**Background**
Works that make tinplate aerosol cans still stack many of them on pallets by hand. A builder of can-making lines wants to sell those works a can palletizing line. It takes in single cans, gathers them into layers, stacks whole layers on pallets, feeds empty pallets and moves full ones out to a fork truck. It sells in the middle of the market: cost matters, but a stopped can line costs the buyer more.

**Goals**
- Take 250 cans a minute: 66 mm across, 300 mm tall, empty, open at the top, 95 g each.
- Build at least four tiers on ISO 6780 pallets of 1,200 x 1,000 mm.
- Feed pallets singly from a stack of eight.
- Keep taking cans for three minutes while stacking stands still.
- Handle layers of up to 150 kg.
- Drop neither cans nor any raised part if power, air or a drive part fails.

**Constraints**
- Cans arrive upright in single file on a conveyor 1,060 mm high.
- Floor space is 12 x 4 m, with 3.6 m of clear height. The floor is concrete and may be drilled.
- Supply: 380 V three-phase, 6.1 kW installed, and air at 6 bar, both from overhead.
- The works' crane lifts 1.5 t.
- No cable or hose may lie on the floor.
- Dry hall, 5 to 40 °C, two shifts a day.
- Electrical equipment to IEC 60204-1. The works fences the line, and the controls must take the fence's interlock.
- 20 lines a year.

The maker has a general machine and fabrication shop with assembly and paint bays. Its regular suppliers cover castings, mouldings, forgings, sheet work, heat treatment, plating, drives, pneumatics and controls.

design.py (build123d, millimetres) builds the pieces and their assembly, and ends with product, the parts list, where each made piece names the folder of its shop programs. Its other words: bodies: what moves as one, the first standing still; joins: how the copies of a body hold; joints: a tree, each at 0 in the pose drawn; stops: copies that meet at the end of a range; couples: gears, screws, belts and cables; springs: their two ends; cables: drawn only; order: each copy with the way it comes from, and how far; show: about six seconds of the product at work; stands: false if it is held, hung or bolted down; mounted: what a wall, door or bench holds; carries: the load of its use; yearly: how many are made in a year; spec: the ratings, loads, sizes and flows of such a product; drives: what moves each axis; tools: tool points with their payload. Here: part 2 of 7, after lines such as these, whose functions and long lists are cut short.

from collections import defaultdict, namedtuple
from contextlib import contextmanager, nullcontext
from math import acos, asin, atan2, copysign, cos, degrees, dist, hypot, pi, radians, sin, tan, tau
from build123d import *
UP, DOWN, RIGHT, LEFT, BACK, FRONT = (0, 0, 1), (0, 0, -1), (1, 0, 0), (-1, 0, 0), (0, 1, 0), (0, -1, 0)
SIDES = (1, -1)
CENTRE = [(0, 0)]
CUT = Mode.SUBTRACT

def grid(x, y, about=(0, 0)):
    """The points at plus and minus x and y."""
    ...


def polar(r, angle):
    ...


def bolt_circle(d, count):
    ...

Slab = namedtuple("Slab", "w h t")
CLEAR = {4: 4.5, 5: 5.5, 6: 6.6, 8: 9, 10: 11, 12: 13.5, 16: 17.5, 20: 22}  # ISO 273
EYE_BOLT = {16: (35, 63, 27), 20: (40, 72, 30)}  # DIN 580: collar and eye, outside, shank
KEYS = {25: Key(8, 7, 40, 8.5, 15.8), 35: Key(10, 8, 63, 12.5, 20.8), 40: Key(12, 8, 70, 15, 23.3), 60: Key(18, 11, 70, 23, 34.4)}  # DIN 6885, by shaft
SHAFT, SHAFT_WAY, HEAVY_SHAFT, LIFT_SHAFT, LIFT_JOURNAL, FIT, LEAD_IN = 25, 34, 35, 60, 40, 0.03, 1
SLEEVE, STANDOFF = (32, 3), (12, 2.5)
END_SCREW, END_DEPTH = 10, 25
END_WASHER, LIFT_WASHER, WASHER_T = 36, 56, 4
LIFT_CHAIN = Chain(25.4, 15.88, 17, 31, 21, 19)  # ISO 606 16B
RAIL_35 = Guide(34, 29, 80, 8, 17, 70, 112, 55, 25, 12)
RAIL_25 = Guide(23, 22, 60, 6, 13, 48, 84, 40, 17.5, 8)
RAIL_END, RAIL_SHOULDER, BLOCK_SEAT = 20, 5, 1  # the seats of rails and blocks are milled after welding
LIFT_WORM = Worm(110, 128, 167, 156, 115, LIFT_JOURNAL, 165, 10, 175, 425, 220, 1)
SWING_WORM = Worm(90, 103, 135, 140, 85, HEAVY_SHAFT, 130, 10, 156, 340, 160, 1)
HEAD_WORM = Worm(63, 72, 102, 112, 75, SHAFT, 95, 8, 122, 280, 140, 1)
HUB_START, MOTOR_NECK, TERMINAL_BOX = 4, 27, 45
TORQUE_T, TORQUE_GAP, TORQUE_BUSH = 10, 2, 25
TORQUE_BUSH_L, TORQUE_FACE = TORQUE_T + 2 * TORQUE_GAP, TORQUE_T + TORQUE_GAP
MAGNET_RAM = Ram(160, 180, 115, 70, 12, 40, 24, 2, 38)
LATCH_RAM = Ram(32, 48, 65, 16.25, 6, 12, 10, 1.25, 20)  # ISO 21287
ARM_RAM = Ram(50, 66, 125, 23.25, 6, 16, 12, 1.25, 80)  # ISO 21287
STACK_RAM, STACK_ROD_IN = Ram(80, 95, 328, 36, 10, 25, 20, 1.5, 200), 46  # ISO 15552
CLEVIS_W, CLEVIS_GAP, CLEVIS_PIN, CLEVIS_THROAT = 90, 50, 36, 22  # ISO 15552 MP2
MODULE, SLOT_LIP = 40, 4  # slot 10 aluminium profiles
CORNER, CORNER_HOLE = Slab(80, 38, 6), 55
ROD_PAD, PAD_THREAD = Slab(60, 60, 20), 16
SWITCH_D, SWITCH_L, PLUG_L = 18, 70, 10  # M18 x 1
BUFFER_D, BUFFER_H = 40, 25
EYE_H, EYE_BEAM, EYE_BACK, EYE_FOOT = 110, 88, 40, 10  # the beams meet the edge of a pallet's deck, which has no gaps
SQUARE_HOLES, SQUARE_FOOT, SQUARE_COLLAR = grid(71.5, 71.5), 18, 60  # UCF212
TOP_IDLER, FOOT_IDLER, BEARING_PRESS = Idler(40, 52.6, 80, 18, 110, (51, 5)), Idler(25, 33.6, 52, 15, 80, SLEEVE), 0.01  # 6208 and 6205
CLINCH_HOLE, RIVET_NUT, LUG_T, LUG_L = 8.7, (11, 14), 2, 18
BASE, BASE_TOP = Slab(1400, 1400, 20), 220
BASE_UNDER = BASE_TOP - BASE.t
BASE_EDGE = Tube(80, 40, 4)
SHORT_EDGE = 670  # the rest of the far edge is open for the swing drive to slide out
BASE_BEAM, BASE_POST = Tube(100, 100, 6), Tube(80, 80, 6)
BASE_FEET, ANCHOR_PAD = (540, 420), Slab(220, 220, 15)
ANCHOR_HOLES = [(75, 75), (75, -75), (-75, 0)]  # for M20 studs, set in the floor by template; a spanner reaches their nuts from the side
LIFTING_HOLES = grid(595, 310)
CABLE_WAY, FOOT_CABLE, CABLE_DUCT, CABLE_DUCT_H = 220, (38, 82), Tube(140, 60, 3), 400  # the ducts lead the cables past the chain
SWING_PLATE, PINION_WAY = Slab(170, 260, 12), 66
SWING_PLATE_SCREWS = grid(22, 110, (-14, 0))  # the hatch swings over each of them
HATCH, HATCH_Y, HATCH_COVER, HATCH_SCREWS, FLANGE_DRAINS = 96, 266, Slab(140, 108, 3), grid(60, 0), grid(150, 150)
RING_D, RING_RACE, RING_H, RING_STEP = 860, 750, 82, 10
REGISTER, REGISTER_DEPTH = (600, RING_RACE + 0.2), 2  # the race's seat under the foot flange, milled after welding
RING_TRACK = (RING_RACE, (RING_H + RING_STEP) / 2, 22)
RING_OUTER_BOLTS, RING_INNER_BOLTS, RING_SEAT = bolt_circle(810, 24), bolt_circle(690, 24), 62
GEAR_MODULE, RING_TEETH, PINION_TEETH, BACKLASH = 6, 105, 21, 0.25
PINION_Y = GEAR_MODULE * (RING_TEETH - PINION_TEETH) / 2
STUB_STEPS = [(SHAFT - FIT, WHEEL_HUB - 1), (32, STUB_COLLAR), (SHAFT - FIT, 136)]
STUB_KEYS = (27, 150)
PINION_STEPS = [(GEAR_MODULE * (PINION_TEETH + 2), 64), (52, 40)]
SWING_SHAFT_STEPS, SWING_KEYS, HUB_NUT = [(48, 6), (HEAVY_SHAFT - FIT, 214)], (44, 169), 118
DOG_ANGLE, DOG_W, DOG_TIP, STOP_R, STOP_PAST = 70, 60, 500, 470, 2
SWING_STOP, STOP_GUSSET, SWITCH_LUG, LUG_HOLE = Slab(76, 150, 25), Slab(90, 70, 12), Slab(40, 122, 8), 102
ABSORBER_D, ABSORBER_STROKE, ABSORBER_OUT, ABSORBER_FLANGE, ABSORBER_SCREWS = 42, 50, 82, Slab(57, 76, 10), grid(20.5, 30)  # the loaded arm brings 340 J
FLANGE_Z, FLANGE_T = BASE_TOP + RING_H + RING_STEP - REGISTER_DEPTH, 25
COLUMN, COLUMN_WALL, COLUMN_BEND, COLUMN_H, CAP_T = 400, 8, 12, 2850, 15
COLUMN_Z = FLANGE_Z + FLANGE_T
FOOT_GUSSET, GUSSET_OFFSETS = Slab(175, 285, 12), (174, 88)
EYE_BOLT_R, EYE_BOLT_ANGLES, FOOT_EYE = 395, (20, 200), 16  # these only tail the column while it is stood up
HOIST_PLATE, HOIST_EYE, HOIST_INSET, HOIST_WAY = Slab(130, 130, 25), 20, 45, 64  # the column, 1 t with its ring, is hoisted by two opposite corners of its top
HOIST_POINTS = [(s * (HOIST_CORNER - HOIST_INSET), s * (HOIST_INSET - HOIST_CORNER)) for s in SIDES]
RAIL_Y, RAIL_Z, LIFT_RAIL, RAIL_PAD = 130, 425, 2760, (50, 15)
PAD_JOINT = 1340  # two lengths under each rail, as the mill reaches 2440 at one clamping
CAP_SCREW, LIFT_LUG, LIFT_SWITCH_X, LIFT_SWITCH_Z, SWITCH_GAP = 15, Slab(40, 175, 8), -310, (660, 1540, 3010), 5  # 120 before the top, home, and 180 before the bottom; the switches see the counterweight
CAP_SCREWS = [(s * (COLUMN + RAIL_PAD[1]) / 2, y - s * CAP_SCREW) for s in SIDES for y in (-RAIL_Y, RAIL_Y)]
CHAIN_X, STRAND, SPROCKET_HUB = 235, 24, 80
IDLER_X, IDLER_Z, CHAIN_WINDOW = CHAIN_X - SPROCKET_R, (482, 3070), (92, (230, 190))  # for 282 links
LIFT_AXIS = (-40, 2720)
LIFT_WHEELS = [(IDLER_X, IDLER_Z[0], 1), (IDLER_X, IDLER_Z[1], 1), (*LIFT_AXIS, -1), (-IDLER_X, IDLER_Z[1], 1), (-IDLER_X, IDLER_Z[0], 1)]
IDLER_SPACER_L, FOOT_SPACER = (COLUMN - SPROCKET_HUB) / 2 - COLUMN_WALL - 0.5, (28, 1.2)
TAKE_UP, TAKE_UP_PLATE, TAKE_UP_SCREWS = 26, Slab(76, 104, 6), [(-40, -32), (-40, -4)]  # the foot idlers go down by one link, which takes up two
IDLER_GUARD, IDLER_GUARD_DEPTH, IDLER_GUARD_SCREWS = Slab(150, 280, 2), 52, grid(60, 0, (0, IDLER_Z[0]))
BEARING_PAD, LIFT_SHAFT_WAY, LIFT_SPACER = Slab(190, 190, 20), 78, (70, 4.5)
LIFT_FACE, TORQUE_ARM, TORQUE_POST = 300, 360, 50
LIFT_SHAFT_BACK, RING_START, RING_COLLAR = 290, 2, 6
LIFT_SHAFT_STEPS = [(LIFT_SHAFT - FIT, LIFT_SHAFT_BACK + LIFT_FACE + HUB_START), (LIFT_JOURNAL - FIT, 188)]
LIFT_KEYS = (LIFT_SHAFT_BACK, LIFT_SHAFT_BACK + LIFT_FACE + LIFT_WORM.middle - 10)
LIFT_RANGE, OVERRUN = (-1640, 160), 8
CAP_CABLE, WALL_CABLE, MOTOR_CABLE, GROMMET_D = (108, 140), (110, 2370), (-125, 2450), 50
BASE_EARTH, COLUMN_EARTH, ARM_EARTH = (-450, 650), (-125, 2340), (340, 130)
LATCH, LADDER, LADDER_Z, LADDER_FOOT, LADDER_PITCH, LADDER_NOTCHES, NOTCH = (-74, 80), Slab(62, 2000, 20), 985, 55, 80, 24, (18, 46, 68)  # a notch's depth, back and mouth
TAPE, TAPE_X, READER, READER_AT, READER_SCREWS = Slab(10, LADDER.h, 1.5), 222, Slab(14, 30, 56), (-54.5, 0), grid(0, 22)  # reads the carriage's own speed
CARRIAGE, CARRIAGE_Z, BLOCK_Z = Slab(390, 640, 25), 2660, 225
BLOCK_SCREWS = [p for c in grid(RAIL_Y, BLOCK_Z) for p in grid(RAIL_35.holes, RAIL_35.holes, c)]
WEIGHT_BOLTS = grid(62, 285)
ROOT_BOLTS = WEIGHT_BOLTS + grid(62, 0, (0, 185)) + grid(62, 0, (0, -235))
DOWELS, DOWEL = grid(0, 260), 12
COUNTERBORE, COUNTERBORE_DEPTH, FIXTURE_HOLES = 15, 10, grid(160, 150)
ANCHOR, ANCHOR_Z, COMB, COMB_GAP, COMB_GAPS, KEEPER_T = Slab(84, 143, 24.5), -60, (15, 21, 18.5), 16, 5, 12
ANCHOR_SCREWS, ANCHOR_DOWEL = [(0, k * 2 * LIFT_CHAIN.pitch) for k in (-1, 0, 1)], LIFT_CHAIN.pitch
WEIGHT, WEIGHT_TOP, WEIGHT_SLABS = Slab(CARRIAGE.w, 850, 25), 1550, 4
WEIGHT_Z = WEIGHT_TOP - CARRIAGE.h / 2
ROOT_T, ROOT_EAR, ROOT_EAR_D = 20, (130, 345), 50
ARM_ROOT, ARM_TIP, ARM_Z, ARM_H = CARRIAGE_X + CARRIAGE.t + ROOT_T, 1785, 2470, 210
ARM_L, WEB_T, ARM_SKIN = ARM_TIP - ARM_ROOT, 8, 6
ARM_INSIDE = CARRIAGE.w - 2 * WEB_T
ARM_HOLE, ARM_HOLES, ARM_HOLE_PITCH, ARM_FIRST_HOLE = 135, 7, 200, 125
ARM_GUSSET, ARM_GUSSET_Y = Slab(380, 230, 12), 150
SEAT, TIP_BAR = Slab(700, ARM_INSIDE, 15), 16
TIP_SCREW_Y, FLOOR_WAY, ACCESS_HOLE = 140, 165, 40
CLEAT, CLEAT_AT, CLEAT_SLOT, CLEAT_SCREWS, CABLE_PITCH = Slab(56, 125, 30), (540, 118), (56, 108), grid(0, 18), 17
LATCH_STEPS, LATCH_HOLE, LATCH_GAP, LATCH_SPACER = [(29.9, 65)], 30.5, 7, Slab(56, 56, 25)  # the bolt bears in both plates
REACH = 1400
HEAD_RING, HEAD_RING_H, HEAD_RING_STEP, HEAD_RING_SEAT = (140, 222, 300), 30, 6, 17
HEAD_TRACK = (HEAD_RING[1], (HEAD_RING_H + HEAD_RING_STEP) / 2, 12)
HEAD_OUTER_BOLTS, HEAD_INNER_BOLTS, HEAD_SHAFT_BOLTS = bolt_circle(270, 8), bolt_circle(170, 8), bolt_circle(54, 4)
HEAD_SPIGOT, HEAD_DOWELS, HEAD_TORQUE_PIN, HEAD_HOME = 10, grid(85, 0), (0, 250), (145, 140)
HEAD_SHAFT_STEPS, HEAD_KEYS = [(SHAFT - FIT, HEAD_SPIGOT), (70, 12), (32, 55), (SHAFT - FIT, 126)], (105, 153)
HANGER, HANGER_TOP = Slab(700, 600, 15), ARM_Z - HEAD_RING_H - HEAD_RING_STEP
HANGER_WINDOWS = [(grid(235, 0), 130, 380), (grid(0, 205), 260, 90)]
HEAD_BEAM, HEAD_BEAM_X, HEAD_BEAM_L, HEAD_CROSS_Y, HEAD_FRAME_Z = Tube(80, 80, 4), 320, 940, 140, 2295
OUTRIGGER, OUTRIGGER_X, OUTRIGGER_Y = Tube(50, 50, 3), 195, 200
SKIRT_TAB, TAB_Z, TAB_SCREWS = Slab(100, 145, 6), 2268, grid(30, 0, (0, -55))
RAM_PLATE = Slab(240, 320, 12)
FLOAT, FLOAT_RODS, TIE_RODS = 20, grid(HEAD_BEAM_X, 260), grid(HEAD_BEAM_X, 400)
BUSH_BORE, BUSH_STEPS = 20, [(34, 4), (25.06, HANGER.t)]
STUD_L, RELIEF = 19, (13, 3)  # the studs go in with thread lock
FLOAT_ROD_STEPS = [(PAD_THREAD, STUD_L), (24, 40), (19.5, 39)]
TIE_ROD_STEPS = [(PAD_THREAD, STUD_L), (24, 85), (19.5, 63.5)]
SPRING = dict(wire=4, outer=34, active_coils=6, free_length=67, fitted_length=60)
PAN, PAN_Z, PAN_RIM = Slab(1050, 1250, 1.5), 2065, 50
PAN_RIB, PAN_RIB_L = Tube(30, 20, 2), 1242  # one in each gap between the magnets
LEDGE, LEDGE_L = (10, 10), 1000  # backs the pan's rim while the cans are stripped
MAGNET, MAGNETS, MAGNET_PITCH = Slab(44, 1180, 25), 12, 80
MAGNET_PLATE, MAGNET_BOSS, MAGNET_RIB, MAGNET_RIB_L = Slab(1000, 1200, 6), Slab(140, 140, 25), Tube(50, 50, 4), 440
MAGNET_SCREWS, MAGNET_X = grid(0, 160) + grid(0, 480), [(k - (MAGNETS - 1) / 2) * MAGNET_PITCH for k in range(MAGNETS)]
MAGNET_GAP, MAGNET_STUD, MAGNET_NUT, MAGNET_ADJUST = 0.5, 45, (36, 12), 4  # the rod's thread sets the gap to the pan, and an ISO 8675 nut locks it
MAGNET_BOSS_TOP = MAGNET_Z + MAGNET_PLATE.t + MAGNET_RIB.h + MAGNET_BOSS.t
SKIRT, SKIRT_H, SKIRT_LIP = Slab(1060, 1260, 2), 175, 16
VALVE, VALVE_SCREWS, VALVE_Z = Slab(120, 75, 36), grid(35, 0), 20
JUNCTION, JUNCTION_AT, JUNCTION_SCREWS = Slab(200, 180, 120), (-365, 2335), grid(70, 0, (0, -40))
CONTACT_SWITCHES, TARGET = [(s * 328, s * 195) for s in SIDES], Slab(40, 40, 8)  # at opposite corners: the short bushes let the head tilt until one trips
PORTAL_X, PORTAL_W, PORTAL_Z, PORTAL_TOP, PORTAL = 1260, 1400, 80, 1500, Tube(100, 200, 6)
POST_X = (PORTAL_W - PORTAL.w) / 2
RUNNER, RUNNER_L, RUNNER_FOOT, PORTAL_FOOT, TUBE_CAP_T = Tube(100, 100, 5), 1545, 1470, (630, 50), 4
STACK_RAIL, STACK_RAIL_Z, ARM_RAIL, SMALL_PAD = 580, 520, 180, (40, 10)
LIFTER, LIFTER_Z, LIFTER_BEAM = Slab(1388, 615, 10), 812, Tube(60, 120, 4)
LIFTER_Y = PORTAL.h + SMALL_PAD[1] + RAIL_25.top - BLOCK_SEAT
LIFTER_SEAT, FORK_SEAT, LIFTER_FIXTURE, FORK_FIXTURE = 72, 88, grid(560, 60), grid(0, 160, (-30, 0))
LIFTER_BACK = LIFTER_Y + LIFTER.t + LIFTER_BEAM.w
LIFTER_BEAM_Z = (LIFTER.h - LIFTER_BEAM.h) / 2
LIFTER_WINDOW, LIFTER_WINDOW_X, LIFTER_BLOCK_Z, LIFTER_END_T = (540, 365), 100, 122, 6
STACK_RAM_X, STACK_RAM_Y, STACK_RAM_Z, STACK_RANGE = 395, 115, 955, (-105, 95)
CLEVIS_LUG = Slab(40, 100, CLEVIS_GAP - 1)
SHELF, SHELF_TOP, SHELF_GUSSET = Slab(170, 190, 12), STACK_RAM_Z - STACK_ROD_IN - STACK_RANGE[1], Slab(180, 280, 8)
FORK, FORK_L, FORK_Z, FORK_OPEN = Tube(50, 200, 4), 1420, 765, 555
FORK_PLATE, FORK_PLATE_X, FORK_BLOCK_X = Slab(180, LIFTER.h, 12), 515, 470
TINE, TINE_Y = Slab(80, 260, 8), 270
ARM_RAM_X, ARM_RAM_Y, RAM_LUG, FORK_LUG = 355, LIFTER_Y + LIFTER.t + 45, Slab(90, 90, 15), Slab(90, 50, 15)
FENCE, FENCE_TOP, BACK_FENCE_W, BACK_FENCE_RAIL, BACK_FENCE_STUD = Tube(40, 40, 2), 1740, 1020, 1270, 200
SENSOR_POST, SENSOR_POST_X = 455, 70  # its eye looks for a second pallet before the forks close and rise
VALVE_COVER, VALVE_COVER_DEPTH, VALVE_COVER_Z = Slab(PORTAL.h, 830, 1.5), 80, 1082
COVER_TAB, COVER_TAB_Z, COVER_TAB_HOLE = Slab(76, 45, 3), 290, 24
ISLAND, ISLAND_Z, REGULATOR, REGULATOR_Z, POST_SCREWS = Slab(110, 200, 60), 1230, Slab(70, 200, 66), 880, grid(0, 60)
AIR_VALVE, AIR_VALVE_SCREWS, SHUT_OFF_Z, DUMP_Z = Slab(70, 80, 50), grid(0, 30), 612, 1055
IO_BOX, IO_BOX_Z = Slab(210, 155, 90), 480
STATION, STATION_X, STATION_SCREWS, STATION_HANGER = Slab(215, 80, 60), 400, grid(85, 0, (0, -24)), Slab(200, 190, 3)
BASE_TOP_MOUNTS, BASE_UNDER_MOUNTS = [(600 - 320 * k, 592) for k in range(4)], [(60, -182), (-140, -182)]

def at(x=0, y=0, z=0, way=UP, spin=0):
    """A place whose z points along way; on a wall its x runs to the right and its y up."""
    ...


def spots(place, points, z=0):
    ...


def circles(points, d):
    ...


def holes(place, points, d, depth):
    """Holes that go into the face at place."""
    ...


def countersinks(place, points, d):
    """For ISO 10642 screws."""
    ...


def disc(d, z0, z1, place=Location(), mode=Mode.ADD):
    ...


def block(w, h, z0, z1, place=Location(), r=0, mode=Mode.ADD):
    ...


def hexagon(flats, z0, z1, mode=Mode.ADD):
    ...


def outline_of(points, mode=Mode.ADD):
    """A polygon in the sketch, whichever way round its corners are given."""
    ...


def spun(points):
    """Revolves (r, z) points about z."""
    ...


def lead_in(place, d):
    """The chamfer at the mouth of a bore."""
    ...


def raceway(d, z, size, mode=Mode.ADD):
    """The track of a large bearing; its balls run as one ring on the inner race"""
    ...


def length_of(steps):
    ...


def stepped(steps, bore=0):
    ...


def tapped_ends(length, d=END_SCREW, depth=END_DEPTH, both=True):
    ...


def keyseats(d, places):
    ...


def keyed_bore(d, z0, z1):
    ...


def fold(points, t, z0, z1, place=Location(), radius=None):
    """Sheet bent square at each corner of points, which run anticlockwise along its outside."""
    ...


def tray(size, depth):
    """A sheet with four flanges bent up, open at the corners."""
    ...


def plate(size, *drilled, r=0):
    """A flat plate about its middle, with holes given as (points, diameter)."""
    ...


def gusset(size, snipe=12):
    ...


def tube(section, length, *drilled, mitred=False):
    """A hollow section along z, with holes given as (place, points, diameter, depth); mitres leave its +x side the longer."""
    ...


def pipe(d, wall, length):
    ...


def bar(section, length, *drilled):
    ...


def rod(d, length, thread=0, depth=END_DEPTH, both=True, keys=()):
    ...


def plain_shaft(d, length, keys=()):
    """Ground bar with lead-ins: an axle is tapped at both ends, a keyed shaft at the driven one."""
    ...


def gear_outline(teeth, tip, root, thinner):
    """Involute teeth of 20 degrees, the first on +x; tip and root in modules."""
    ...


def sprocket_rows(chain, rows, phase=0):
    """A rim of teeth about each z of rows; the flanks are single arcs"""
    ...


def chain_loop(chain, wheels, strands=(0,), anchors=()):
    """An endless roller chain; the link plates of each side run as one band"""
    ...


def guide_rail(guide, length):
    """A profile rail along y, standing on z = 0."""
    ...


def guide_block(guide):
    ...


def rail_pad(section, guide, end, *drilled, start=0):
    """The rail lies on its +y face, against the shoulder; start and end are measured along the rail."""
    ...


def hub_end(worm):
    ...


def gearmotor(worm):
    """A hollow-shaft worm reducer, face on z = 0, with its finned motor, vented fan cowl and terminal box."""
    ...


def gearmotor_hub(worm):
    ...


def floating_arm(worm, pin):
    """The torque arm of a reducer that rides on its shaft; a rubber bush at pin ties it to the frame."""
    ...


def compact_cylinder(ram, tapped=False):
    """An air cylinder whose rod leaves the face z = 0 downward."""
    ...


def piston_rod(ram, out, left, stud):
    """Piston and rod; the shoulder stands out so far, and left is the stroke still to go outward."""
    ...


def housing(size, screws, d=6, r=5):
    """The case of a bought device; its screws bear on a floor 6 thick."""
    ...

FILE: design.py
def make_set_screw():
    with BuildPart() as part:
        disc(6, -8, 0)
        hexagon(3, -3, 0, CUT)
    return part.part


def make_clinch_nut():
    with BuildPart() as part:
        spun([(3, -0.9), (4.35, -0.9), (4.35, 0), (5.5, 0), (5.5, 4), (3, 4)])
    return part.part


def make_rivet_nut():
    """Drawn without its thin head and the bulge that setting gives it"""
    with BuildPart() as part:
        disc(RIVET_NUT[0], -RIVET_NUT[1], 0)
        Hole(4)
    return part.part


def ring_terminal(d):
    with BuildPart() as part:
        disc(2 * d, 0, LUG_T)
        block(LUG_L, 6, 0, LUG_T, at(LUG_L / 2))
        block(8, 6, 0, 6, at(LUG_L - 4))
        Hole(CLEAR[d] / 2)
    return part.part


def make_earth_lug():
    return ring_terminal(6)


def make_large_earth_lug():
    return ring_terminal(8)


def make_dowel():
    with BuildPart() as part:
        stepped([(DOWEL, 40)])
    return part.part


def make_hammer_nut():
    with BuildPart() as part:
        spun([(4, 0), (9.5, 0), (9.5, -2.8), (6.5, -6), (4, -6)])
        block(9.8, 20, -6, 0, mode=Mode.INTERSECT)
    return part.part


def parallel_key(key):
    with BuildPart() as part:
        with BuildSketch(Plane.YZ):
            SlotOverall(key.length - 0.2, key.w, rotation=90)
        extrude(amount=key.h)
    return part.part


def make_key():
    return parallel_key(KEYS[SHAFT])


def make_heavy_key():
    return parallel_key(KEYS[HEAVY_SHAFT])


def make_lift_key():
    return parallel_key(KEYS[LIFT_JOURNAL])


def make_sprocket_key():
    return parallel_key(KEYS[LIFT_SHAFT])


def make_end_washer():
    return pipe(END_WASHER, (END_WASHER - CLEAR[END_SCREW]) / 2, WASHER_T)


def make_lift_washer():
    return pipe(LIFT_WASHER, (LIFT_WASHER - CLEAR[END_SCREW]) / 2, WASHER_T)


def make_buffer():
    with BuildPart() as part:
        spun([(0, -16), (4, -16), (4, 0), (BUFFER_D / 2, 0), (BUFFER_D / 2 - 3, BUFFER_H), (0, BUFFER_H)])
    return part.part


def make_torque_bush():
    with BuildPart() as part:
        disc(TORQUE_BUSH + 0.1, TORQUE_GAP, TORQUE_FACE)
        disc(16, 0, TORQUE_BUSH_L)
        Hole(CLEAR[8] / 2)
    return part.part


def make_proximity_switch():
    """Its thread sets the gap; the lock nut is not drawn"""
    with BuildPart() as part:
        disc(SWITCH_D, 0, SWITCH_L)
        disc(12, SWITCH_L, SWITCH_L + PLUG_L)
    return part.part


def sensor_foot():
    block(44, 30, 0, EYE_FOOT, at(8), r=4)
    block(8, 30, EYE_FOOT, EYE_H - 50, at(26))
    holes(at(z=EYE_FOOT), CENTRE, CLEAR[8], EYE_FOOT)


def make_photo_eye():
    with BuildPart() as part:
        sensor_foot()
        block(26, 34, EYE_H - 55, EYE_H, at(EYE_BACK - 13), r=4)
        holes(at(14, 0, EYE_BEAM, LEFT), grid(7, 0), 12, 1)
    return part.part


def make_reflector():
    with BuildPart() as part:
        sensor_foot()
        block(10, 40, EYE_BEAM - 30, EYE_BEAM + 30, at(26), r=2)
    return part.part


def cable_bush(d, wall, collar=3):
    with BuildPart() as part:
        spun([(d / 2 - 4, -wall), (d / 2, -wall), (d / 2, 0), (d / 2 + 5, 0), (d / 2 + 5, collar), (d / 2 - 4, collar)])
    return part.part


def make_grommet():
    return cable_bush(GROMMET_D, COLUMN_WALL)


def make_cable_gland():
    """Its jaws, which carry the hanging cables, are not drawn"""
    return cable_bush(GROMMET_D, COLUMN_WALL, 14)


def make_large_grommet():
    return cable_bush(ARM_HOLE, ARM_SKIN)


def make_cable_clamp():
    """Its jaws are drawn as one block with one slot"""
    with BuildPart() as part:
        block(CLEAT.t, CLEAT.w, 0, CLEAT.h, r=3)
        block(CLEAT.t, CABLE_PITCH, *CLEAT_SLOT, mode=CUT)
        holes(at(way=DOWN), CLEAT_SCREWS, 6, 16)
    return part.part


def make_levelling_foot():
    """The lock nut is not drawn"""
    with BuildPart() as part:
        spun([(0, 0), (40, 0), (40, 8), (16, 20), (8, 20), (8, 105), (0, 105)])
        hexagon(24, 20, 30)
    return part.part


def make_anchor_foot():
    """A levelling foot with a lug for an M10 floor anchor"""
    with BuildPart() as part:
        add(make_levelling_foot())
        block(70, 36, 0, 6, at(50), r=10)
        holes(at(68, 0, 6), CENTRE, CLEAR[10], 6)
    return part.part


# ======== Base and swing
def make_base_plate():
    """The slewing ring is bedded true on it with steel-filled resin, which is not drawn"""
    drive_screws = [(v, PINION_Y + u) for u, v in SWING_PLATE_SCREWS]
    return plate(BASE, (RING_OUTER_BOLTS, 16), (LIFTING_HOLES, 20), (CENTRE, CABLE_WAY), ([(0, PINION_Y)], PINION_WAY), (drive_screws, 14.5), ([BASE_EARTH], 6),
                 (BASE_TOP_MOUNTS + BASE_UNDER_MOUNTS, 8), r=10)


def make_swing_motor_plate():
    """Wide holes in the base set the mesh. With the shaft drawn up through the hatch, the drive drops off its screws and slides out sideways."""
    with BuildPart() as part:
        with BuildSketch():
            RectangleRounded(SWING_PLATE.w, SWING_PLATE.h, 15)
            circles(CENTRE, PINION_WAY)
            circles(SWING_PLATE_SCREWS, 12)
        extrude(amount=SWING_PLATE.t)
        countersinks(at(way=DOWN), bolt_circle(SWING_WORM.pcd, 4), SWING_WORM.screw)
    return part.part


def make_base_edge():
    return tube(BASE_EDGE, BASE.w - BASE_EDGE.w - 16)


def make_short_base_edge():
    return tube(BASE_EDGE, SHORT_EDGE)


def make_base_beam():
    return tube(BASE_BEAM, BASE.w - 2 * BASE_EDGE.w - 16)


def make_base_post():
    return tube(BASE_POST, BASE_UNDER - BASE_BEAM.h - ANCHOR_PAD.t)


def make_anchor_pad():
    return plate(ANCHOR_PAD, (ANCHOR_HOLES, CLEAR[20]), r=15)


def make_swing_stop():
    rise = LUG_HOLE - SWING_STOP.h / 2
    return plate(SWING_STOP, ([(0, rise)], ABSORBER_D + 2), ([(x, y + rise) for x, y in ABSORBER_SCREWS], 8))


def make_stop_gusset():
    return gusset(STOP_GUSSET)


def make_shock_absorber():
    """Its flange lies on z = 0; the plunger is drawn out, in one with the body"""
    with BuildPart() as part:
        disc(ABSORBER_D, -100, ABSORBER_OUT - 12 - ABSORBER_STROKE)
        block(ABSORBER_FLANGE.w, ABSORBER_FLANGE.h, 0, ABSORBER_FLANGE.t, r=4)
        disc(13, 0, ABSORBER_OUT)
        disc(38, ABSORBER_OUT - 12, ABSORBER_OUT)
        holes(at(z=ABSORBER_FLANGE.t), ABSORBER_SCREWS, CLEAR[8], ABSORBER_FLANGE.t)
    return part.part


def switch_lug(size):
    """A strip that hangs down from the switch's thread."""
    with BuildPart() as part:
        with BuildSketch():
            with Locations((0, (size.w - size.h) / 2)):
                Rectangle(size.w, size.h)
            circles(CENTRE, SWITCH_D)
        extrude(amount=size.t)
    return part.part


def make_swing_switch_lug():
    return switch_lug(SWITCH_LUG)


def make_lift_switch_lug():
    return switch_lug(LIFT_LUG)


def make_slewing_ring_outer_race():
    with BuildPart() as part:
        stepped([(RING_D, RING_H)], RING_RACE + 0.1)
        raceway(*RING_TRACK, CUT)
        holes(at(z=RING_H), RING_OUTER_BOLTS, CLEAR[16], RING_H)
        holes(at(z=RING_H), RING_OUTER_BOLTS, 26, RING_H - RING_SEAT)
        for angle in (-105, -90):  # grease nipples
            disc(12, RING_D / 2 - 2, RING_D / 2 + 14, Rot(0, 0, angle) * at(z=25, way=RIGHT))
    return part.part


def make_slewing_ring_gear_race():
    with BuildPart() as part:
        disc(RING_RACE, RING_STEP, RING_STEP + RING_H)
        raceway(*RING_TRACK)
        extrude(Rot(0, 0, 90) * gear_outline(RING_TEETH, 1.25, 0.9, -BACKLASH), RING_STEP + RING_H, dir=UP, mode=CUT)
        holes(at(z=RING_STEP + RING_H), RING_INNER_BOLTS, 16, 32)
    return part.part


def make_swing_gearmotor():
    return gearmotor(SWING_WORM)


def make_swing_gearmotor_hub():
    """The fixing nut in its lower end is drawn in one with it"""
    with BuildPart() as part:
        disc(SWING_WORM.bore + 20, HUB_START, hub_end(SWING_WORM))
        keyed_bore(SWING_WORM.bore, HUB_START, HUB_NUT)
        disc(END_SCREW, HUB_NUT, hub_end(SWING_WORM), mode=CUT)
    return part.part


def make_swing_shaft():
    """Goes down through pinion and reducer with no step where it bends; a screw through its bore draws it into the hub."""
    with BuildPart() as part:
        stepped(SWING_SHAFT_STEPS)
        with Locations(at(way=DOWN), at(z=length_of(SWING_SHAFT_STEPS))):
            CounterSinkHole(CLEAR[END_SCREW] / 2, CLEAR[END_SCREW] / 2 + LEAD_IN / 2, counter_sink_angle=60)
        keyseats(HEAVY_SHAFT, SWING_KEYS)
    return part.part


def make_drive_stub():
    with BuildPart() as part:
        stepped(STUB_STEPS)
        tapped_ends(length_of(STUB_STEPS))
        keyseats(SHAFT, STUB_KEYS)
    return part.part


def make_swing_pinion():
    (_, face), (boss, _) = PINION_STEPS
    with BuildPart() as part:
        extrude(gear_outline(PINION_TEETH, 1, 1.25, BACKLASH), face, dir=UP)
        disc(boss, face, length_of(PINION_STEPS))
        keyed_bore(HEAVY_SHAFT, 0, length_of(PINION_STEPS))
    return part.part


# ======== Column and lift
def make_foot_flange():
    with BuildPart() as part:
        with BuildSketch():
            Circle(RING_D / 2)
            with PolarLocations(DOG_TIP / 2, 1, DOG_ANGLE):
                Rectangle(DOG_TIP, DOG_W)
            circles(grid(*FOOT_CABLE), GROMMET_D)
            circles(RING_INNER_BOLTS, CLEAR[16])
            circles(FLANGE_DRAINS, CLEAR[6])
            circles([polar(EYE_BOLT_R, radians(angle)) for angle in EYE_BOLT_ANGLES], FOOT_EYE)
            with Locations((0, HATCH_Y)):
                circles(CENTRE, HATCH)
                circles(HATCH_SCREWS, 6)
        extrude(amount=FLANGE_T)
        with BuildSketch():
            Circle(REGISTER[1] / 2)
            Circle(REGISTER[0] / 2, mode=CUT)
        extrude(amount=REGISTER_DEPTH, mode=CUT)
    return part.part


def make_eye_bolt(d):
    collar, outside, shank = EYE_BOLT[d]
    ring = (outside - collar) / 2
    with BuildPart() as part:
        disc(d, -shank, 0)
        spun([(0, 0), (collar / 2, 0), (collar / 2, ring / 3), (0.3 * collar, ring - 2), (0, ring - 2)])
        with Locations(at(z=outside / 2 + 0.5, way=RIGHT)):
            Torus((outside - ring) / 2, ring / 2)
    return part.part


def make_hoist_plate():
    """Welded to both walls in a corner of the column, flush with its top. Its eye bolt goes in through the cap"""
    with BuildPart() as part:
        add(gusset(HOIST_PLATE))
        holes(at(HOIST_INSET, HOIST_INSET, HOIST_PLATE.t / 2), CENTRE, HOIST_EYE, HOIST_PLATE.t)
    return part.part


def make_hatch_cover():
    """Under it the swing's teeth are gauged and greased."""
    return plate(HATCH_COVER, (HATCH_SCREWS, CLEAR[6]), r=12)


def make_cable_duct():
    return tube(CABLE_DUCT, CABLE_DUCT_H)


def column_half(*openings, notches=()):
    """A channel open toward -x, with the chain's windows and the idler axles' holes."""
    half = COLUMN / 2
    with BuildPart() as part:
        fold([(0, -half), (half, -half), (half, half), (0, half)], COLUMN_WALL, 0, COLUMN_H, radius=COLUMN_BEND)
        for z, height in zip(IDLER_Z, CHAIN_WINDOW[1]):
            block(CHAIN_WINDOW[0], height, -COLUMN_WALL, 0, at(half, 0, z - COLUMN_Z, RIGHT), r=8, mode=CUT)
        holes(at(half, 0, -COLUMN_Z, RIGHT), IDLER_GUARD_SCREWS, 6, COLUMN_WALL)
        with BuildSketch(Plane(at(IDLER_X, 0, IDLER_Z[0] - COLUMN_Z - TAKE_UP / 2, FRONT))):
            SlotCenterToCenter(TAKE_UP + 6, FOOT_SPACER[0] + 0.25, rotation=90)
            for x, z in notches:
                with Locations((-IDLER_X, z - IDLER_Z[0] + TAKE_UP / 2)):
                    SlotCenterToCenter(2 * x, LIFT_SHAFT_WAY)
        extrude(amount=half, both=True, mode=CUT)
        take_up = [(IDLER_X + x, IDLER_Z[0] + z) for x, z in TAKE_UP_SCREWS]
        for points, d, depth in [([(IDLER_X, IDLER_Z[1])], TOP_IDLER.axle + 0.25, COLUMN), (take_up, 8, COLUMN), *openings]:
            holes(at(0, half - depth, -COLUMN_Z, FRONT), points, d, depth)
    return part.part


def make_column_front():
    return column_half(([WALL_CABLE], GROMMET_D, COLUMN))


def make_column_back():
    return column_half(([(-MOTOR_CABLE[0], MOTOR_CABLE[1])], GROMMET_D, COLUMN_WALL), ([(-COLUMN_EARTH[0], COLUMN_EARTH[1])], 6, COLUMN_WALL), notches=[(-LIFT_AXIS[0], LIFT_AXIS[1])])


def make_column_cap():
    return plate(Slab(COLUMN + 50, COLUMN + 10, CAP_T), ([CAP_CABLE], GROMMET_D), (CAP_SCREWS, CLEAR[8]), (HOIST_POINTS, HOIST_WAY), r=10)


def make_foot_gusset():
    return gusset(FOOT_GUSSET)


def make_lift_rail_pad():
    return rail_pad(RAIL_PAD, RAIL_35, LIFT_RAIL, (at(z=LIFT_RAIL), [(CAP_SCREW, 0)], 8, 18), start=PAD_JOINT)


def make_lower_rail_pad():
    return rail_pad(RAIL_PAD, RAIL_35, PAD_JOINT)


def make_latch_ladder():
    """Stands on edge on the column, close behind the carriage. Its teeth are a ratchet's: the falling bolt runs in down a ramp and lands on a flat."""
    depth, back, mouth = NOTCH
    with BuildPart() as part:
        with BuildSketch() as ladder:
            Rectangle(LADDER.w, LADDER.h, align=Align.MIN)
            with Locations(*[(LADDER.w, LADDER_FOOT + k * LADDER_PITCH) for k in range(LADDER_NOTCHES)]):
                outline_of([(0, 0), (0, mouth), (-depth, back), (-depth, 0)], CUT)
            fillet(ladder.vertices().group_by(Axis.X)[1], 3)
        extrude(amount=LADDER.t / 2, both=True)
    return part.part


def make_magnetic_tape():
    return plate(TAPE)


def make_carriage_encoder():
    with BuildPart() as part:
        block(READER.w, READER.h, 0, READER.t, r=2)
        block(READER.w, 2 * READER.h, 0, 6, r=2)
        holes(at(z=6), READER_SCREWS, CLEAR[4], 6)
    return part.part


def make_bearing_pad():
    return plate(BEARING_PAD, (CENTRE, LIFT_SHAFT_WAY), (SQUARE_HOLES, 16), r=10)


def make_torque_post():
    return rod(TORQUE_POST, LIFT_FACE - TORQUE_T - COLUMN / 2, 16, 44, both=False)


def buffer_post_height(lowest):
    return lowest - OVERRUN - BUFFER_H - COLUMN_Z


def make_carriage_stop_post():
    return rod(BUFFER_D, buffer_post_height(CARRIAGE_Z - CARRIAGE.h / 2 + LIFT_RANGE[0]), 8, 18, both=False)


def make_weight_stop_post():
    return rod(BUFFER_D, buffer_post_height(WEIGHT_TOP - WEIGHT.h - LIFT_RANGE[1]), 8, 18, both=False)


def make_lift_rail():
    return guide_rail(RAIL_35, LIFT_RAIL)


def make_lift_block():
    return guide_block(RAIL_35)


def idler_sprocket(idler):
    with BuildPart() as part:
        sprocket_rows(LIFT_CHAIN, (-STRAND, STRAND))
        Cylinder(idler.hub / 2, SPROCKET_HUB)
        Hole(idler.spacer[0] / 2 + 0.5)  # keeps the sleeve in line for the axle
        for way in (UP, DOWN):
            holes(at(z=way[2] * SPROCKET_HUB / 2, way=way), CENTRE, idler.outer - 6, idler.width + 3)
            holes(at(z=way[2] * SPROCKET_HUB / 2, way=way), CENTRE, idler.outer - BEARING_PRESS, idler.width)
    return part.part


def outer_ring(idler):
    return pipe(idler.outer, (idler.outer - idler.shoulder - 0.4) / 2, idler.width)


def inner_ring(idler):
    return pipe(idler.shoulder, (idler.shoulder - idler.axle) / 2, idler.width)


def make_top_idler_sprocket():
    return idler_sprocket(TOP_IDLER)


def make_top_idler_bearing_outer_ring():
    return outer_ring(TOP_IDLER)


def make_top_idler_bearing_inner_ring():
    return inner_ring(TOP_IDLER)


def make_top_idler_axle():
    return plain_shaft(TOP_IDLER.axle, COLUMN)


def make_top_idler_sleeve():
    return pipe(*TOP_IDLER.spacer, SPROCKET_HUB - 2 * TOP_IDLER.width - 0.3)


def make_top_idler_spacer():
    return pipe(*TOP_IDLER.spacer, IDLER_SPACER_L)


def make_foot_idler_sprocket():
    return idler_sprocket(FOOT_IDLER)


def make_foot_idler_bearing_outer_ring():
    return outer_ring(FOOT_IDLER)


def make_foot_idler_bearing_inner_ring():
    return inner_ring(FOOT_IDLER)


def make_foot_idler_axle():
    return plain_shaft(FOOT_IDLER.axle, COLUMN)


def make_foot_idler_sleeve():
    return pipe(*FOOT_IDLER.spacer, SPROCKET_HUB - 2 * FOOT_IDLER.width - 0.3)


def make_foot_idler_spacer():
    """Slides onto the axle from outside, through the column's slot."""
    return pipe(*FOOT_SPACER, IDLER_SPACER_L + COLUMN_WALL)


def make_chain_take_up_plate():
    (x, low), (_, high) = TAKE_UP_SCREWS
    with BuildPart() as part:
        with BuildSketch():
            with Locations((20 - TAKE_UP_PLATE.w / 2, 0)):
                RectangleRounded(TAKE_UP_PLATE.w, TAKE_UP_PLATE.h, 6)
            circles(CENTRE, CLEAR[END_SCREW])
            with Locations((x, (low + high + TAKE_UP) / 2)):
                SlotCenterToCenter(high - low + TAKE_UP + 6, CLEAR[8], rotation=90, mode=CUT)
        extrude(amount=TAKE_UP_PLATE.t / 2, both=True)
    return part.part


def make_idler_guard():
    (w, h, t), depth = IDLER_GUARD, IDLER_GUARD_DEPTH + IDLER_GUARD.t
    with BuildPart() as part:
        fold([(1, -w / 2), (depth, -w / 2), (depth, w / 2), (1, w / 2)], t, 2, h)
        holes(at(depth, 0, -COLUMN_Z, RIGHT), IDLER_GUARD_SCREWS, 7.5, t)
    return part.part


def make_idler_guard_standoff():
    return pipe(*STANDOFF, IDLER_GUARD_DEPTH)


def make_lift_sprocket():
    with BuildPart() as part:
        sprocket_rows(LIFT_CHAIN, (-STRAND, STRAND))
        Cylinder(48, SPROCKET_HUB)
        keyed_bore(LIFT_SHAFT, -SPROCKET_HUB / 2, SPROCKET_HUB / 2)
        holes(at(0, 48, 0, BACK), CENTRE, 6, 20)
    return part.part


def make_lift_shaft():
    with BuildPart() as part:
        stepped(LIFT_SHAFT_STEPS)
        tapped_ends(length_of(LIFT_SHAFT_STEPS), both=False)
        keyseats(LIFT_SHAFT, LIFT_KEYS[:1])
        keyseats(LIFT_JOURNAL, LIFT_KEYS[1:])
    return part.part


def make_lift_shaft_spacer():
    """One each side, trimmed to the welded column, sets the sprocket midway between the bearings."""
    return pipe(*LIFT_SPACER, (COLUMN - SPROCKET_HUB) / 2 + BEARING_PAD.t + RING_START)


def insert_ring(bore, collar):
    """The wide inner ring of a flange bearing, with its set screw's hole."""
    with BuildPart() as part:
        disc(bore + 16, RING_START, collar + RING_COLLAR)
        Hole(bore / 2)
        lead_in(at(z=collar + RING_COLLAR), bore)
        holes(at(0, bore / 2 + 8, collar, BACK), CENTRE, 6, 10)
    return part.part


def make_lift_bearing_housing():
    with BuildPart() as part:
        block(175, 175, 0, SQUARE_FOOT, r=14)
        disc(136, 0, 48)
        Hole(LIFT_SHAFT / 2 + 8.05)
        holes(at(z=SQUARE_FOOT), SQUARE_HOLES, 18, SQUARE_FOOT)
    return part.part


def make_lift_bearing_ring():
    return insert_ring(LIFT_SHAFT, SQUARE_COLLAR)


def make_torque_arm():
    with BuildPart() as part:
        with BuildSketch() as arm:
            outline_of([(110, 110), (-110, 110), (-110, -110), (-40, -TORQUE_ARM - 40), (40, -TORQUE_ARM - 40), (110, -110)])
            fillet(arm.vertices(), 30)
            circles(CENTRE, 70)
            circles(bolt_circle(LIFT_WORM.pcd, 4), CLEAR[LIFT_WORM.screw])
            circles([(0, -TORQUE_ARM)], CLEAR[16])
        extrude(amount=TORQUE_T)
    return part.part


def make_lift_gearmotor():
    return gearmotor(LIFT_WORM)


def make_lift_gearmotor_hub():
    return gearmotor_hub(LIFT_WORM)


def make_lift_chain():
    return chain_loop(LIFT_CHAIN, LIFT_WHEELS, (-STRAND, STRAND), [(CHAIN_X, CARRIAGE_Z + ANCHOR_Z), (-CHAIN_X, WEIGHT_Z + ANCHOR_Z)])


# ======== Carriage, counterweight and arm
def make_carriage_plate():
    with BuildPart() as part:
        with BuildSketch():
            RectangleRounded(CARRIAGE.w, CARRIAGE.h, 6)
            circles(ROOT_BOLTS, 20)
            circles(FIXTURE_HOLES, CLEAR[6])
            circles(DOWELS + [(0, ANCHOR_Z + ANCHOR_DOWEL)], DOWEL)
            circles([LATCH], LATCH_HOLE)
            circles([READER_AT], CLEAR[12])
        extrude(amount=CARRIAGE.t)
        holes(at(*READER_AT, way=DOWN), READER_SCREWS, 4, 9)
        with Locations(*spots(at(z=CARRIAGE.t), BLOCK_SCREWS), *spots(at(0, ANCHOR_Z, CARRIAGE.t), ANCHOR_SCREWS)):
            CounterBoreHole(CLEAR[8] / 2, COUNTERBORE / 2, COUNTERBORE_DEPTH)
    return part.part

def make_chain_anchor():
    """Two combs whose teeth stand between the rollers of the two chains; a dowel takes their pull."""
    width, height, gap_depth = COMB
    with BuildPart() as part:
        block(ANCHOR.w, ANCHOR.h, 0, ANCHOR.t)
        for s in SIDES:
            block(width, ANCHOR.h, ANCHOR.t, ANCHOR.t + height, at(s * STRAND))
        with BuildSketch(Plane.XY.offset(ANCHOR.t + height)):
            with GridLocations(0, LIFT_CHAIN.pitch, 1, COMB_GAPS):
                Rectangle(ANCHOR.w, COMB_GAP)
        extrude(amount=-gap_depth, mode=CUT)
        holes(at(z=ANCHOR.t), ANCHOR_SCREWS, CLEAR[8], ANCHOR.t)
        holes(at(z=ANCHOR.t), [(0, -ANCHOR_DOWEL)], DOWEL, ANCHOR.t)
    return part.part


def make_chain_keeper():
    return plate(ANCHOR._replace(t=KEEPER_T), (ANCHOR_SCREWS, 8), r=4)


def make_counterweight_slab():
    return plate(WEIGHT, ([(x, y + (WEIGHT.h - CARRIAGE.h) / 2) for x, y in WEIGHT_BOLTS], CLEAR[20]), r=6)


def make_arm_root_plate():
    with BuildPart() as part:
        with BuildSketch():
            RectangleRounded(CARRIAGE.w, CARRIAGE.h, 6)
            SlotCenterPoint((ROOT_EAR[0], CARRIAGE.h / 2), ROOT_EAR, ROOT_EAR_D)
            circles(ROOT_BOLTS + [ROOT_EAR], CLEAR[20])
            circles(DOWELS, DOWEL)
            circles([LATCH], LATCH_HOLE)
            circles([READER_AT], CLEAR[12])
            circles(grid(LATCH_RAM.holes, LATCH_RAM.holes, LATCH), LATCH_RAM.screw)
        extrude(amount=ROOT_T)
    return part.part


def make_arm_web():
    return plate(Slab(ARM_L, ARM_H, WEB_T), ([(ARM_FIRST_HOLE + k * ARM_HOLE_PITCH - ARM_L / 2, 0) for k in range(ARM_HOLES)], ARM_HOLE))


def make_arm_top():
    hose = ARM_FIRST_HOLE - ARM_L / 2, LATCH[0]  # for the latch's hose
    access = [(REACH - ARM_ROOT - ARM_L / 2 + x, 0) for x in (0, HEAD_TORQUE_PIN[1])]  # for the screws of head shaft and torque arm
    return plate(Slab(ARM_L, ARM_INSIDE, ARM_SKIN), ([hose], GROMMET_D), (access, ACCESS_HOLE))


def make_arm_floor():
    size = Slab(ARM_L - SEAT.w, ARM_INSIDE, ARM_SKIN)
    clamps = [(CLEAT_AT[0] - ARM_ROOT - size.w / 2, s * CLEAT_AT[1] + y) for s in SIDES for _, y in CLEAT_SCREWS]
    return plate(size, ([(FLOOR_WAY, 0)], ARM_HOLE), (clamps, 7.5), ([ARM_EARTH], 6))  # cable way


def make_head_seat():
    with BuildPart() as part:
        with BuildSketch():
            with Locations((ARM_TIP - REACH - SEAT.w / 2, 0)):
                Rectangle(SEAT.w, SEAT.h)
            circles(CENTRE, 40)
            circles([HEAD_TORQUE_PIN[::-1]], 8)
            circles([HEAD_HOME], SWITCH_D)
            circles(HEAD_OUTER_BOLTS, 12)
        extrude(amount=SEAT.t)
        holes(at(ARM_TIP - REACH, 0, SEAT.t / 2, RIGHT), grid(TIP_SCREW_Y, 0), 6, 12)
    return part.part


def make_arm_gusset():
    return gusset(ARM_GUSSET)


def make_arm_tip_bar():
    return bar((TIP_BAR, TIP_BAR), ARM_INSIDE, (at(TIP_BAR / 2, 0, ARM_INSIDE / 2, RIGHT), grid(0, TIP_SCREW_Y), 6, TIP_BAR))


TIP_SCREWS = grid(TIP_SCREW_Y, 0, (0, (SEAT.t - ARM_H) / 2)) + grid(TIP_SCREW_Y, 0, (0, (ARM_H - TIP_BAR) / 2 - ARM_SKIN))


def make_arm_end_cover():
    return plate(Slab(CARRIAGE.w, ARM_H, ARM_SKIN), (TIP_SCREWS, CLEAR[6]), r=2)


def make_fall_latch_spacer():
    return plate(LATCH_SPACER, (CENTRE, LATCH_HOLE + 0.5), (grid(LATCH_RAM.holes, LATCH_RAM.holes), CLEAR[6]), r=5)


def make_fall_latch_cylinder():
    return compact_cylinder(LATCH_RAM)


def make_fall_latch_piston_rod():
    return piston_rod(LATCH_RAM, LATCH_GAP, LATCH_RAM.stroke, 16)


def make_fall_latch_bolt():
    with BuildPart() as part:
        stepped(LATCH_STEPS)
        tapped_ends(length_of(LATCH_STEPS), LATCH_RAM.thread, 20, both=False)
    return part.part


# ======== Head
def make_head_gearmotor():
    return gearmotor(HEAD_WORM)


def make_head_gearmotor_hub():
    return gearmotor_hub(HEAD_WORM)


def make_head_torque_arm():
    return floating_arm(HEAD_WORM, HEAD_TORQUE_PIN)


def make_head_shaft():
    with BuildPart() as part:
        stepped(HEAD_SHAFT_STEPS)
        tapped_ends(length_of(HEAD_SHAFT_STEPS), both=False)
        holes(at(z=HEAD_SPIGOT, way=DOWN), HEAD_SHAFT_BOLTS, 8, HEAD_SHAFT_STEPS[1][1])
        keyseats(SHAFT, HEAD_KEYS)
    return part.part


def make_head_bearing_outer_race():
    with BuildPart() as part:
        stepped([(HEAD_RING[2], HEAD_RING_H)], HEAD_RING[1] + 0.1)
        raceway(*HEAD_TRACK, CUT)
        with Locations(*spots(at(z=HEAD_RING_H), HEAD_OUTER_BOLTS)):
            CounterBoreHole(CLEAR[12] / 2, 10, HEAD_RING_H - HEAD_RING_SEAT)
    return part.part


def make_head_bearing_inner_race():
    with BuildPart() as part:
        disc(HEAD_RING[1], HEAD_RING_STEP, HEAD_RING_STEP + HEAD_RING_H)
        raceway(*HEAD_TRACK)
        Hole(HEAD_RING[0] / 2)
        holes(at(z=HEAD_RING_STEP + HEAD_RING_H), HEAD_INNER_BOLTS, 12, 22)
        holes(at(z=HEAD_RING_STEP + HEAD_RING_H), HEAD_DOWELS, DOWEL + FIT, 26)
    return part.part


def make_hanger_plate():
    with BuildPart() as part:
        with BuildSketch():
            RectangleRounded(HANGER.w, HANGER.h, 30)
            for points, w, h in HANGER_WINDOWS:
                with Locations(*points):
                    RectangleRounded(w, h, 25, mode=CUT)
            circles(HEAD_INNER_BOLTS, CLEAR[12])
            circles(HEAD_SHAFT_BOLTS, CLEAR[8])
            circles(FLOAT_RODS, 25)
            circles(CENTRE, SHAFT)
            circles(HEAD_DOWELS, DOWEL)
            circles(CONTACT_SWITCHES, SWITCH_D)
        extrude(amount=HANGER.t)
    return part.part


def make_guide_bush():
    with BuildPart() as part:
        stepped(BUSH_STEPS, BUSH_BORE)
    return part.part


def studded_rod(steps):
    """A rod with an M16 stud and its relief at one end, tapped at the other."""
    with BuildPart() as part:
        stepped(steps)
        with BuildSketch(Plane.XY.offset(STUD_L)):
            Circle(PAD_THREAD / 2 + 1)
            Circle(RELIEF[0] / 2, mode=CUT)
        extrude(amount=-RELIEF[1], mode=CUT)
        tapped_ends(length_of(steps), both=False)
    return part.part


def make_float_rod():
    return studded_rod(FLOAT_ROD_STEPS)


def make_tie_rod():
    return studded_rod(TIE_ROD_STEPS)


def make_float_spring():
    return pipe(SPRING["outer"], SPRING["wire"], SPRING["fitted_length"])


def make_rod_pad():
    return plate(ROD_PAD, (CENTRE, PAD_THREAD), r=5)


def make_head_beam():
    box_screws = [(0, x) for x, _ in JUNCTION_SCREWS]
    return tube(HEAD_BEAM, HEAD_BEAM_L, (at(-HEAD_BEAM.w / 2, 0, HEAD_BEAM_L / 2 - JUNCTION_AT[0], LEFT), box_screws, 4, HEAD_BEAM.wall))


def make_head_beam_cap():
    return plate(Slab(HEAD_BEAM.w + 14, HEAD_BEAM.h + 14, TUBE_CAP_T), r=4)


def make_switch_target():
    return plate(TARGET, r=4)


def make_head_cross_beam():
    return tube(HEAD_BEAM, 2 * HEAD_BEAM_X - HEAD_BEAM.w, vent(HEAD_BEAM))


def vent(section):
    """The hole that lets the air out of a welded hollow"""
    return at(0, -section.h / 2, 60, FRONT), CENTRE, 4.2, section.wall


def make_long_outrigger():
    return tube(OUTRIGGER, SKIRT.h / 2 - HEAD_CROSS_Y - HEAD_BEAM.w / 2, vent(OUTRIGGER))


def make_short_outrigger():
    return tube(OUTRIGGER, SKIRT.w / 2 - HEAD_BEAM_X - HEAD_BEAM.w / 2, vent(OUTRIGGER))


def make_skirt_tab():
    return plate(SKIRT_TAB, (TAB_SCREWS, 7.5), ([(x, VALVE_Z - 25) for x, _ in VALVE_SCREWS], 6), r=5)


def make_cylinder_plate():
    return plate(RAM_PLATE, (CENTRE, MAGNET_RAM.rod + 10), (grid(MAGNET_RAM.holes, MAGNET_RAM.holes), CLEAR[12]), r=10)


def make_magnet_cylinder():
    return compact_cylinder(MAGNET_RAM, tapped=True)


MAGNET_ROD_OUT = HEAD_FRAME_Z - HEAD_BEAM.h / 2 - MAGNET_BOSS_TOP - MAGNET_NUT[1] - MAGNET_ADJUST


def make_magnet_piston_rod():
    return piston_rod(MAGNET_RAM, MAGNET_ROD_OUT, 0, MAGNET_STUD)


def make_magnet_rod_nut():
    with BuildPart() as part:
        hexagon(MAGNET_NUT[0], 0, MAGNET_NUT[1])
        Hole(MAGNET_RAM.thread / 2)
    return part.part


def make_magnet_plate():
    return plate(MAGNET_PLATE, (TIE_RODS, 25), ([(x, y) for x in MAGNET_X for _, y in MAGNET_SCREWS], 7.5), r=20)


def make_magnet_rib():
    return tube(MAGNET_RIB, MAGNET_RIB_L)


def make_magnet_boss():
    return plate(MAGNET_BOSS, (CENTRE, MAGNET_RAM.thread), r=20)


def make_magnet_rail():
    with BuildPart() as part:
        block(MAGNET.w, MAGNET.h, 0, MAGNET.t, r=3)
        holes(at(way=DOWN), MAGNET_SCREWS, 6, 12)
    return part.part


def make_stripper_pan():
    with BuildPart() as part:
        tray(PAN, PAN_RIM)
        holes(at(z=PAN.t), TIE_RODS, 19, PAN.t)
    return part.part


def make_pan_rib():
    return tube(PAN_RIB, PAN_RIB_L)


def make_pan_tie_rib():
    under, ties = at(0, -PAN_RIB.h / 2, PAN_RIB_L / 2, FRONT), grid(0, TIE_RODS[0][1])
    return tube(PAN_RIB, PAN_RIB_L, (under, ties, CLEAR[END_SCREW], PAN_RIB.h), (under, ties, 19, PAN_RIB.wall))


def skirt_side(length, tabs):
    """One side of the skirt, along z; the lip at its top stops short of the corners."""
    with BuildPart() as part:
        fold([(0, 0), (0, SKIRT_H), (-SKIRT_LIP, SKIRT_H)], SKIRT.t, SKIRT_LIP + 2 - length / 2, length / 2 - SKIRT_LIP - 2)
        block(SKIRT.t, SKIRT_H - 3 * SKIRT.t, -length / 2, length / 2, at(-SKIRT.t / 2, (SKIRT_H - 3 * SKIRT.t) / 2))
        holes(at(way=RIGHT), [(TAB_Z + v - PAN_Z, tab + u) for tab in tabs for u, v in TAB_SCREWS], CLINCH_HOLE, SKIRT.t)
    return part.part


def make_skirt_front():
    return skirt_side(SKIRT.w, (-OUTRIGGER_X, OUTRIGGER_X))


def make_skirt_ledge():
    return bar(LEDGE, LEDGE_L)


def make_skirt_side():
    return skirt_side(SKIRT.h - 2 * SKIRT.t, (-OUTRIGGER_Y,))


def make_head_valve():
    with BuildPart() as part:
        housing(VALVE, [(x, -25) for x, _ in VALVE_SCREWS])
        for x in (-30, 0, 30):
            disc(16, 0, 14, at(x, VALVE.h / 2, VALVE.t / 2, BACK))
    return part.part


def make_head_junction_box():
    with BuildPart() as part:
        block(JUNCTION.w + 4, JUNCTION.h + 4, JUNCTION.t - 22, JUNCTION.t - 4, r=8)
        housing(JUNCTION, JUNCTION_SCREWS, 4)
    return part.part


# ======== Pallet dispenser
COVER_TABS = ((FRONT, COVER_TAB_Z), (FRONT, -COVER_TAB_Z), (BACK, COVER_TAB_Z))
POST_L, POST_FOOT = PORTAL_TOP - PORTAL_Z - PORTAL.w, PORTAL_Z + PORTAL.w / 2
POST_DEVICES = (("Valve island", ISLAND_Z, POST_SCREWS), ("Dump valve", DUMP_Z, AIR_VALVE_SCREWS), ("Air regulator", REGULATOR_Z, POST_SCREWS),
                ("Shut-off valve", SHUT_OFF_Z, AIR_VALVE_SCREWS), ("Remote IO box", IO_BOX_Z, POST_SCREWS))


def make_left_portal_post():
    return tube(PORTAL, POST_L, mitred=True)


def make_right_portal_post():
    devices = [(at(PORTAL.w / 2, 0, z - POST_FOOT, RIGHT), points, 6, PORTAL.wall) for _, z, points in POST_DEVICES]
    tabs = [(at(PORTAL.w / 2 - COVER_TAB_HOLE, way[1] * PORTAL.h / 2, VALVE_COVER_Z - POST_FOOT, way), [(0, z)], 6, PORTAL.wall) for way, z in COVER_TABS]
    return tube(PORTAL, POST_L, *devices, *tabs, mitred=True)


def make_portal_beam():
    return tube(PORTAL, 2 * POST_X, (at(0, PORTAL.h / 2, POST_X + STATION_X, BACK, 90), STATION_SCREWS, 6, PORTAL.wall), mitred=True)


def make_portal_sill():
    feet = (at(PORTAL.w / 2, PORTAL_FOOT[1] - PORTAL.h / 2, POST_X, RIGHT), grid(0, PORTAL_FOOT[0]), CLEAR[16], PORTAL.wall)
    post = (at(-PORTAL.w / 2, 0, POST_X + SENSOR_POST_X - MODULE / 2 - CORNER_HOLE, LEFT), CENTRE, RIVET_NUT[0], PORTAL.wall)
    return tube(PORTAL, 2 * POST_X, feet, post, mitred=True)


def make_portal_runner():
    return tube(RUNNER, RUNNER_L, (at(0, -RUNNER.h / 2, RUNNER_FOOT, FRONT), CENTRE, CLEAR[16], RUNNER.wall))


def make_runner_tie():
    return tube(RUNNER, 2 * POST_X - RUNNER.w, vent(RUNNER))


def make_runner_cap():
    return plate(Slab(RUNNER.w, RUNNER.h, TUBE_CAP_T), r=2 * RUNNER.wall)


def make_clevis_lug():
    return plate(CLEVIS_LUG, ([(0, STACK_RAM_Z + STACK_RAM.length + CLEVIS_PIN - (PORTAL_TOP - PORTAL.w - CLEVIS_LUG.h / 2))], 16.25))


def make_stack_rail_pad():
    return rail_pad(SMALL_PAD, RAIL_25, STACK_RAIL)


def make_stack_rail():
    return guide_rail(RAIL_25, STACK_RAIL)


def make_fork_rail():
    return guide_rail(RAIL_25, ARM_RAIL)


def make_dispenser_block():
    return guide_block(RAIL_25)


LIFTER_SCREWS = [p for c in grid(POST_X, LIFTER_BLOCK_Z) for p in grid(RAIL_25.holes, RAIL_25.holes, c)]


def make_lifter_plate():
    with BuildPart() as part:
        with BuildSketch():
            Rectangle(LIFTER.w, LIFTER.h)
            with Locations((LIFTER_WINDOW_X, 0)):
                RectangleRounded(*LIFTER_WINDOW, 10, mode=CUT)
            circles(LIFTER_SCREWS + LIFTER_FIXTURE, CLEAR[6])
        extrude(amount=LIFTER.t)
        for s in SIDES:
            block(LIFTER_SEAT, LIFTER.h, LIFTER.t - BLOCK_SEAT, LIFTER.t, at(s * (LIFTER.w - LIFTER_SEAT) / 2), mode=CUT)
    return part.part


def make_lifter_beam():
    return tube(LIFTER_BEAM, LIFTER.w, vent(LIFTER_BEAM))


def make_lifter_end():
    return plate(Slab(LIFTER_BACK - LIFTER_Y, LIFTER.h, LIFTER_END_T))


def make_lifter_shelf():
    return plate(SHELF, ([(0, STACK_RAM_Y - LIFTER_Y + SHELF.h / 2)], 21))


def make_shelf_gusset():
    return gusset(SHELF_GUSSET)


def make_fork_rail_pad():
    return rail_pad(SMALL_PAD, RAIL_25, ARM_RAIL)


def make_cylinder_lug():
    return plate(RAM_LUG, (CENTRE, ARM_RAM.rod + 6), (grid(ARM_RAM.holes, ARM_RAM.holes), ARM_RAM.screw))


def make_fence_top_rail():
    return tube(FENCE, BACK_FENCE_W)


def make_fence_rail():
    return tube(FENCE, BACK_FENCE_W - 2 * FENCE.w, vent(FENCE))


def make_back_fence_post():
    return tube(FENCE, FENCE_TOP - FENCE.h - LIFTER_Z - LIFTER.h / 2, vent(FENCE))


def make_back_fence_stud():
    return tube(FENCE, FENCE_TOP - 1.5 * FENCE.h - BACK_FENCE_RAIL, vent(FENCE))


def make_side_fence_post():
    return tube(FENCE, FENCE_TOP - FENCE.h - FORK_Z - FORK.h / 2, vent(FENCE))


FORK_SCREWS = [p for c in grid(0, LIFTER_BEAM_Z, (FORK_BLOCK_X - FORK_PLATE_X, 0)) for p in grid(RAIL_25.holes, RAIL_25.holes, c)]


def make_fork_plate():
    with BuildPart() as part:
        with BuildSketch():
            RectangleRounded(FORK_PLATE.w, FORK_PLATE.h, 5)
            circles(FORK_SCREWS + FORK_FIXTURE, CLEAR[6])
        extrude(amount=FORK_PLATE.t)
        for s in SIDES:
            block(FORK_PLATE.w, FORK_SEAT, FORK_PLATE.t - BLOCK_SEAT, FORK_PLATE.t, at(0, s * (FORK_PLATE.h - FORK_SEAT) / 2), mode=CUT)
    return part.part


def make_fork_arm():
    return tube(FORK, FORK_L, vent(FORK))


def make_fork_cap():
    return plate(Slab(FORK.w, FORK.h, TUBE_CAP_T), r=2 * FORK.wall)


def make_fork_tine():
    return plate(TINE, r=15)
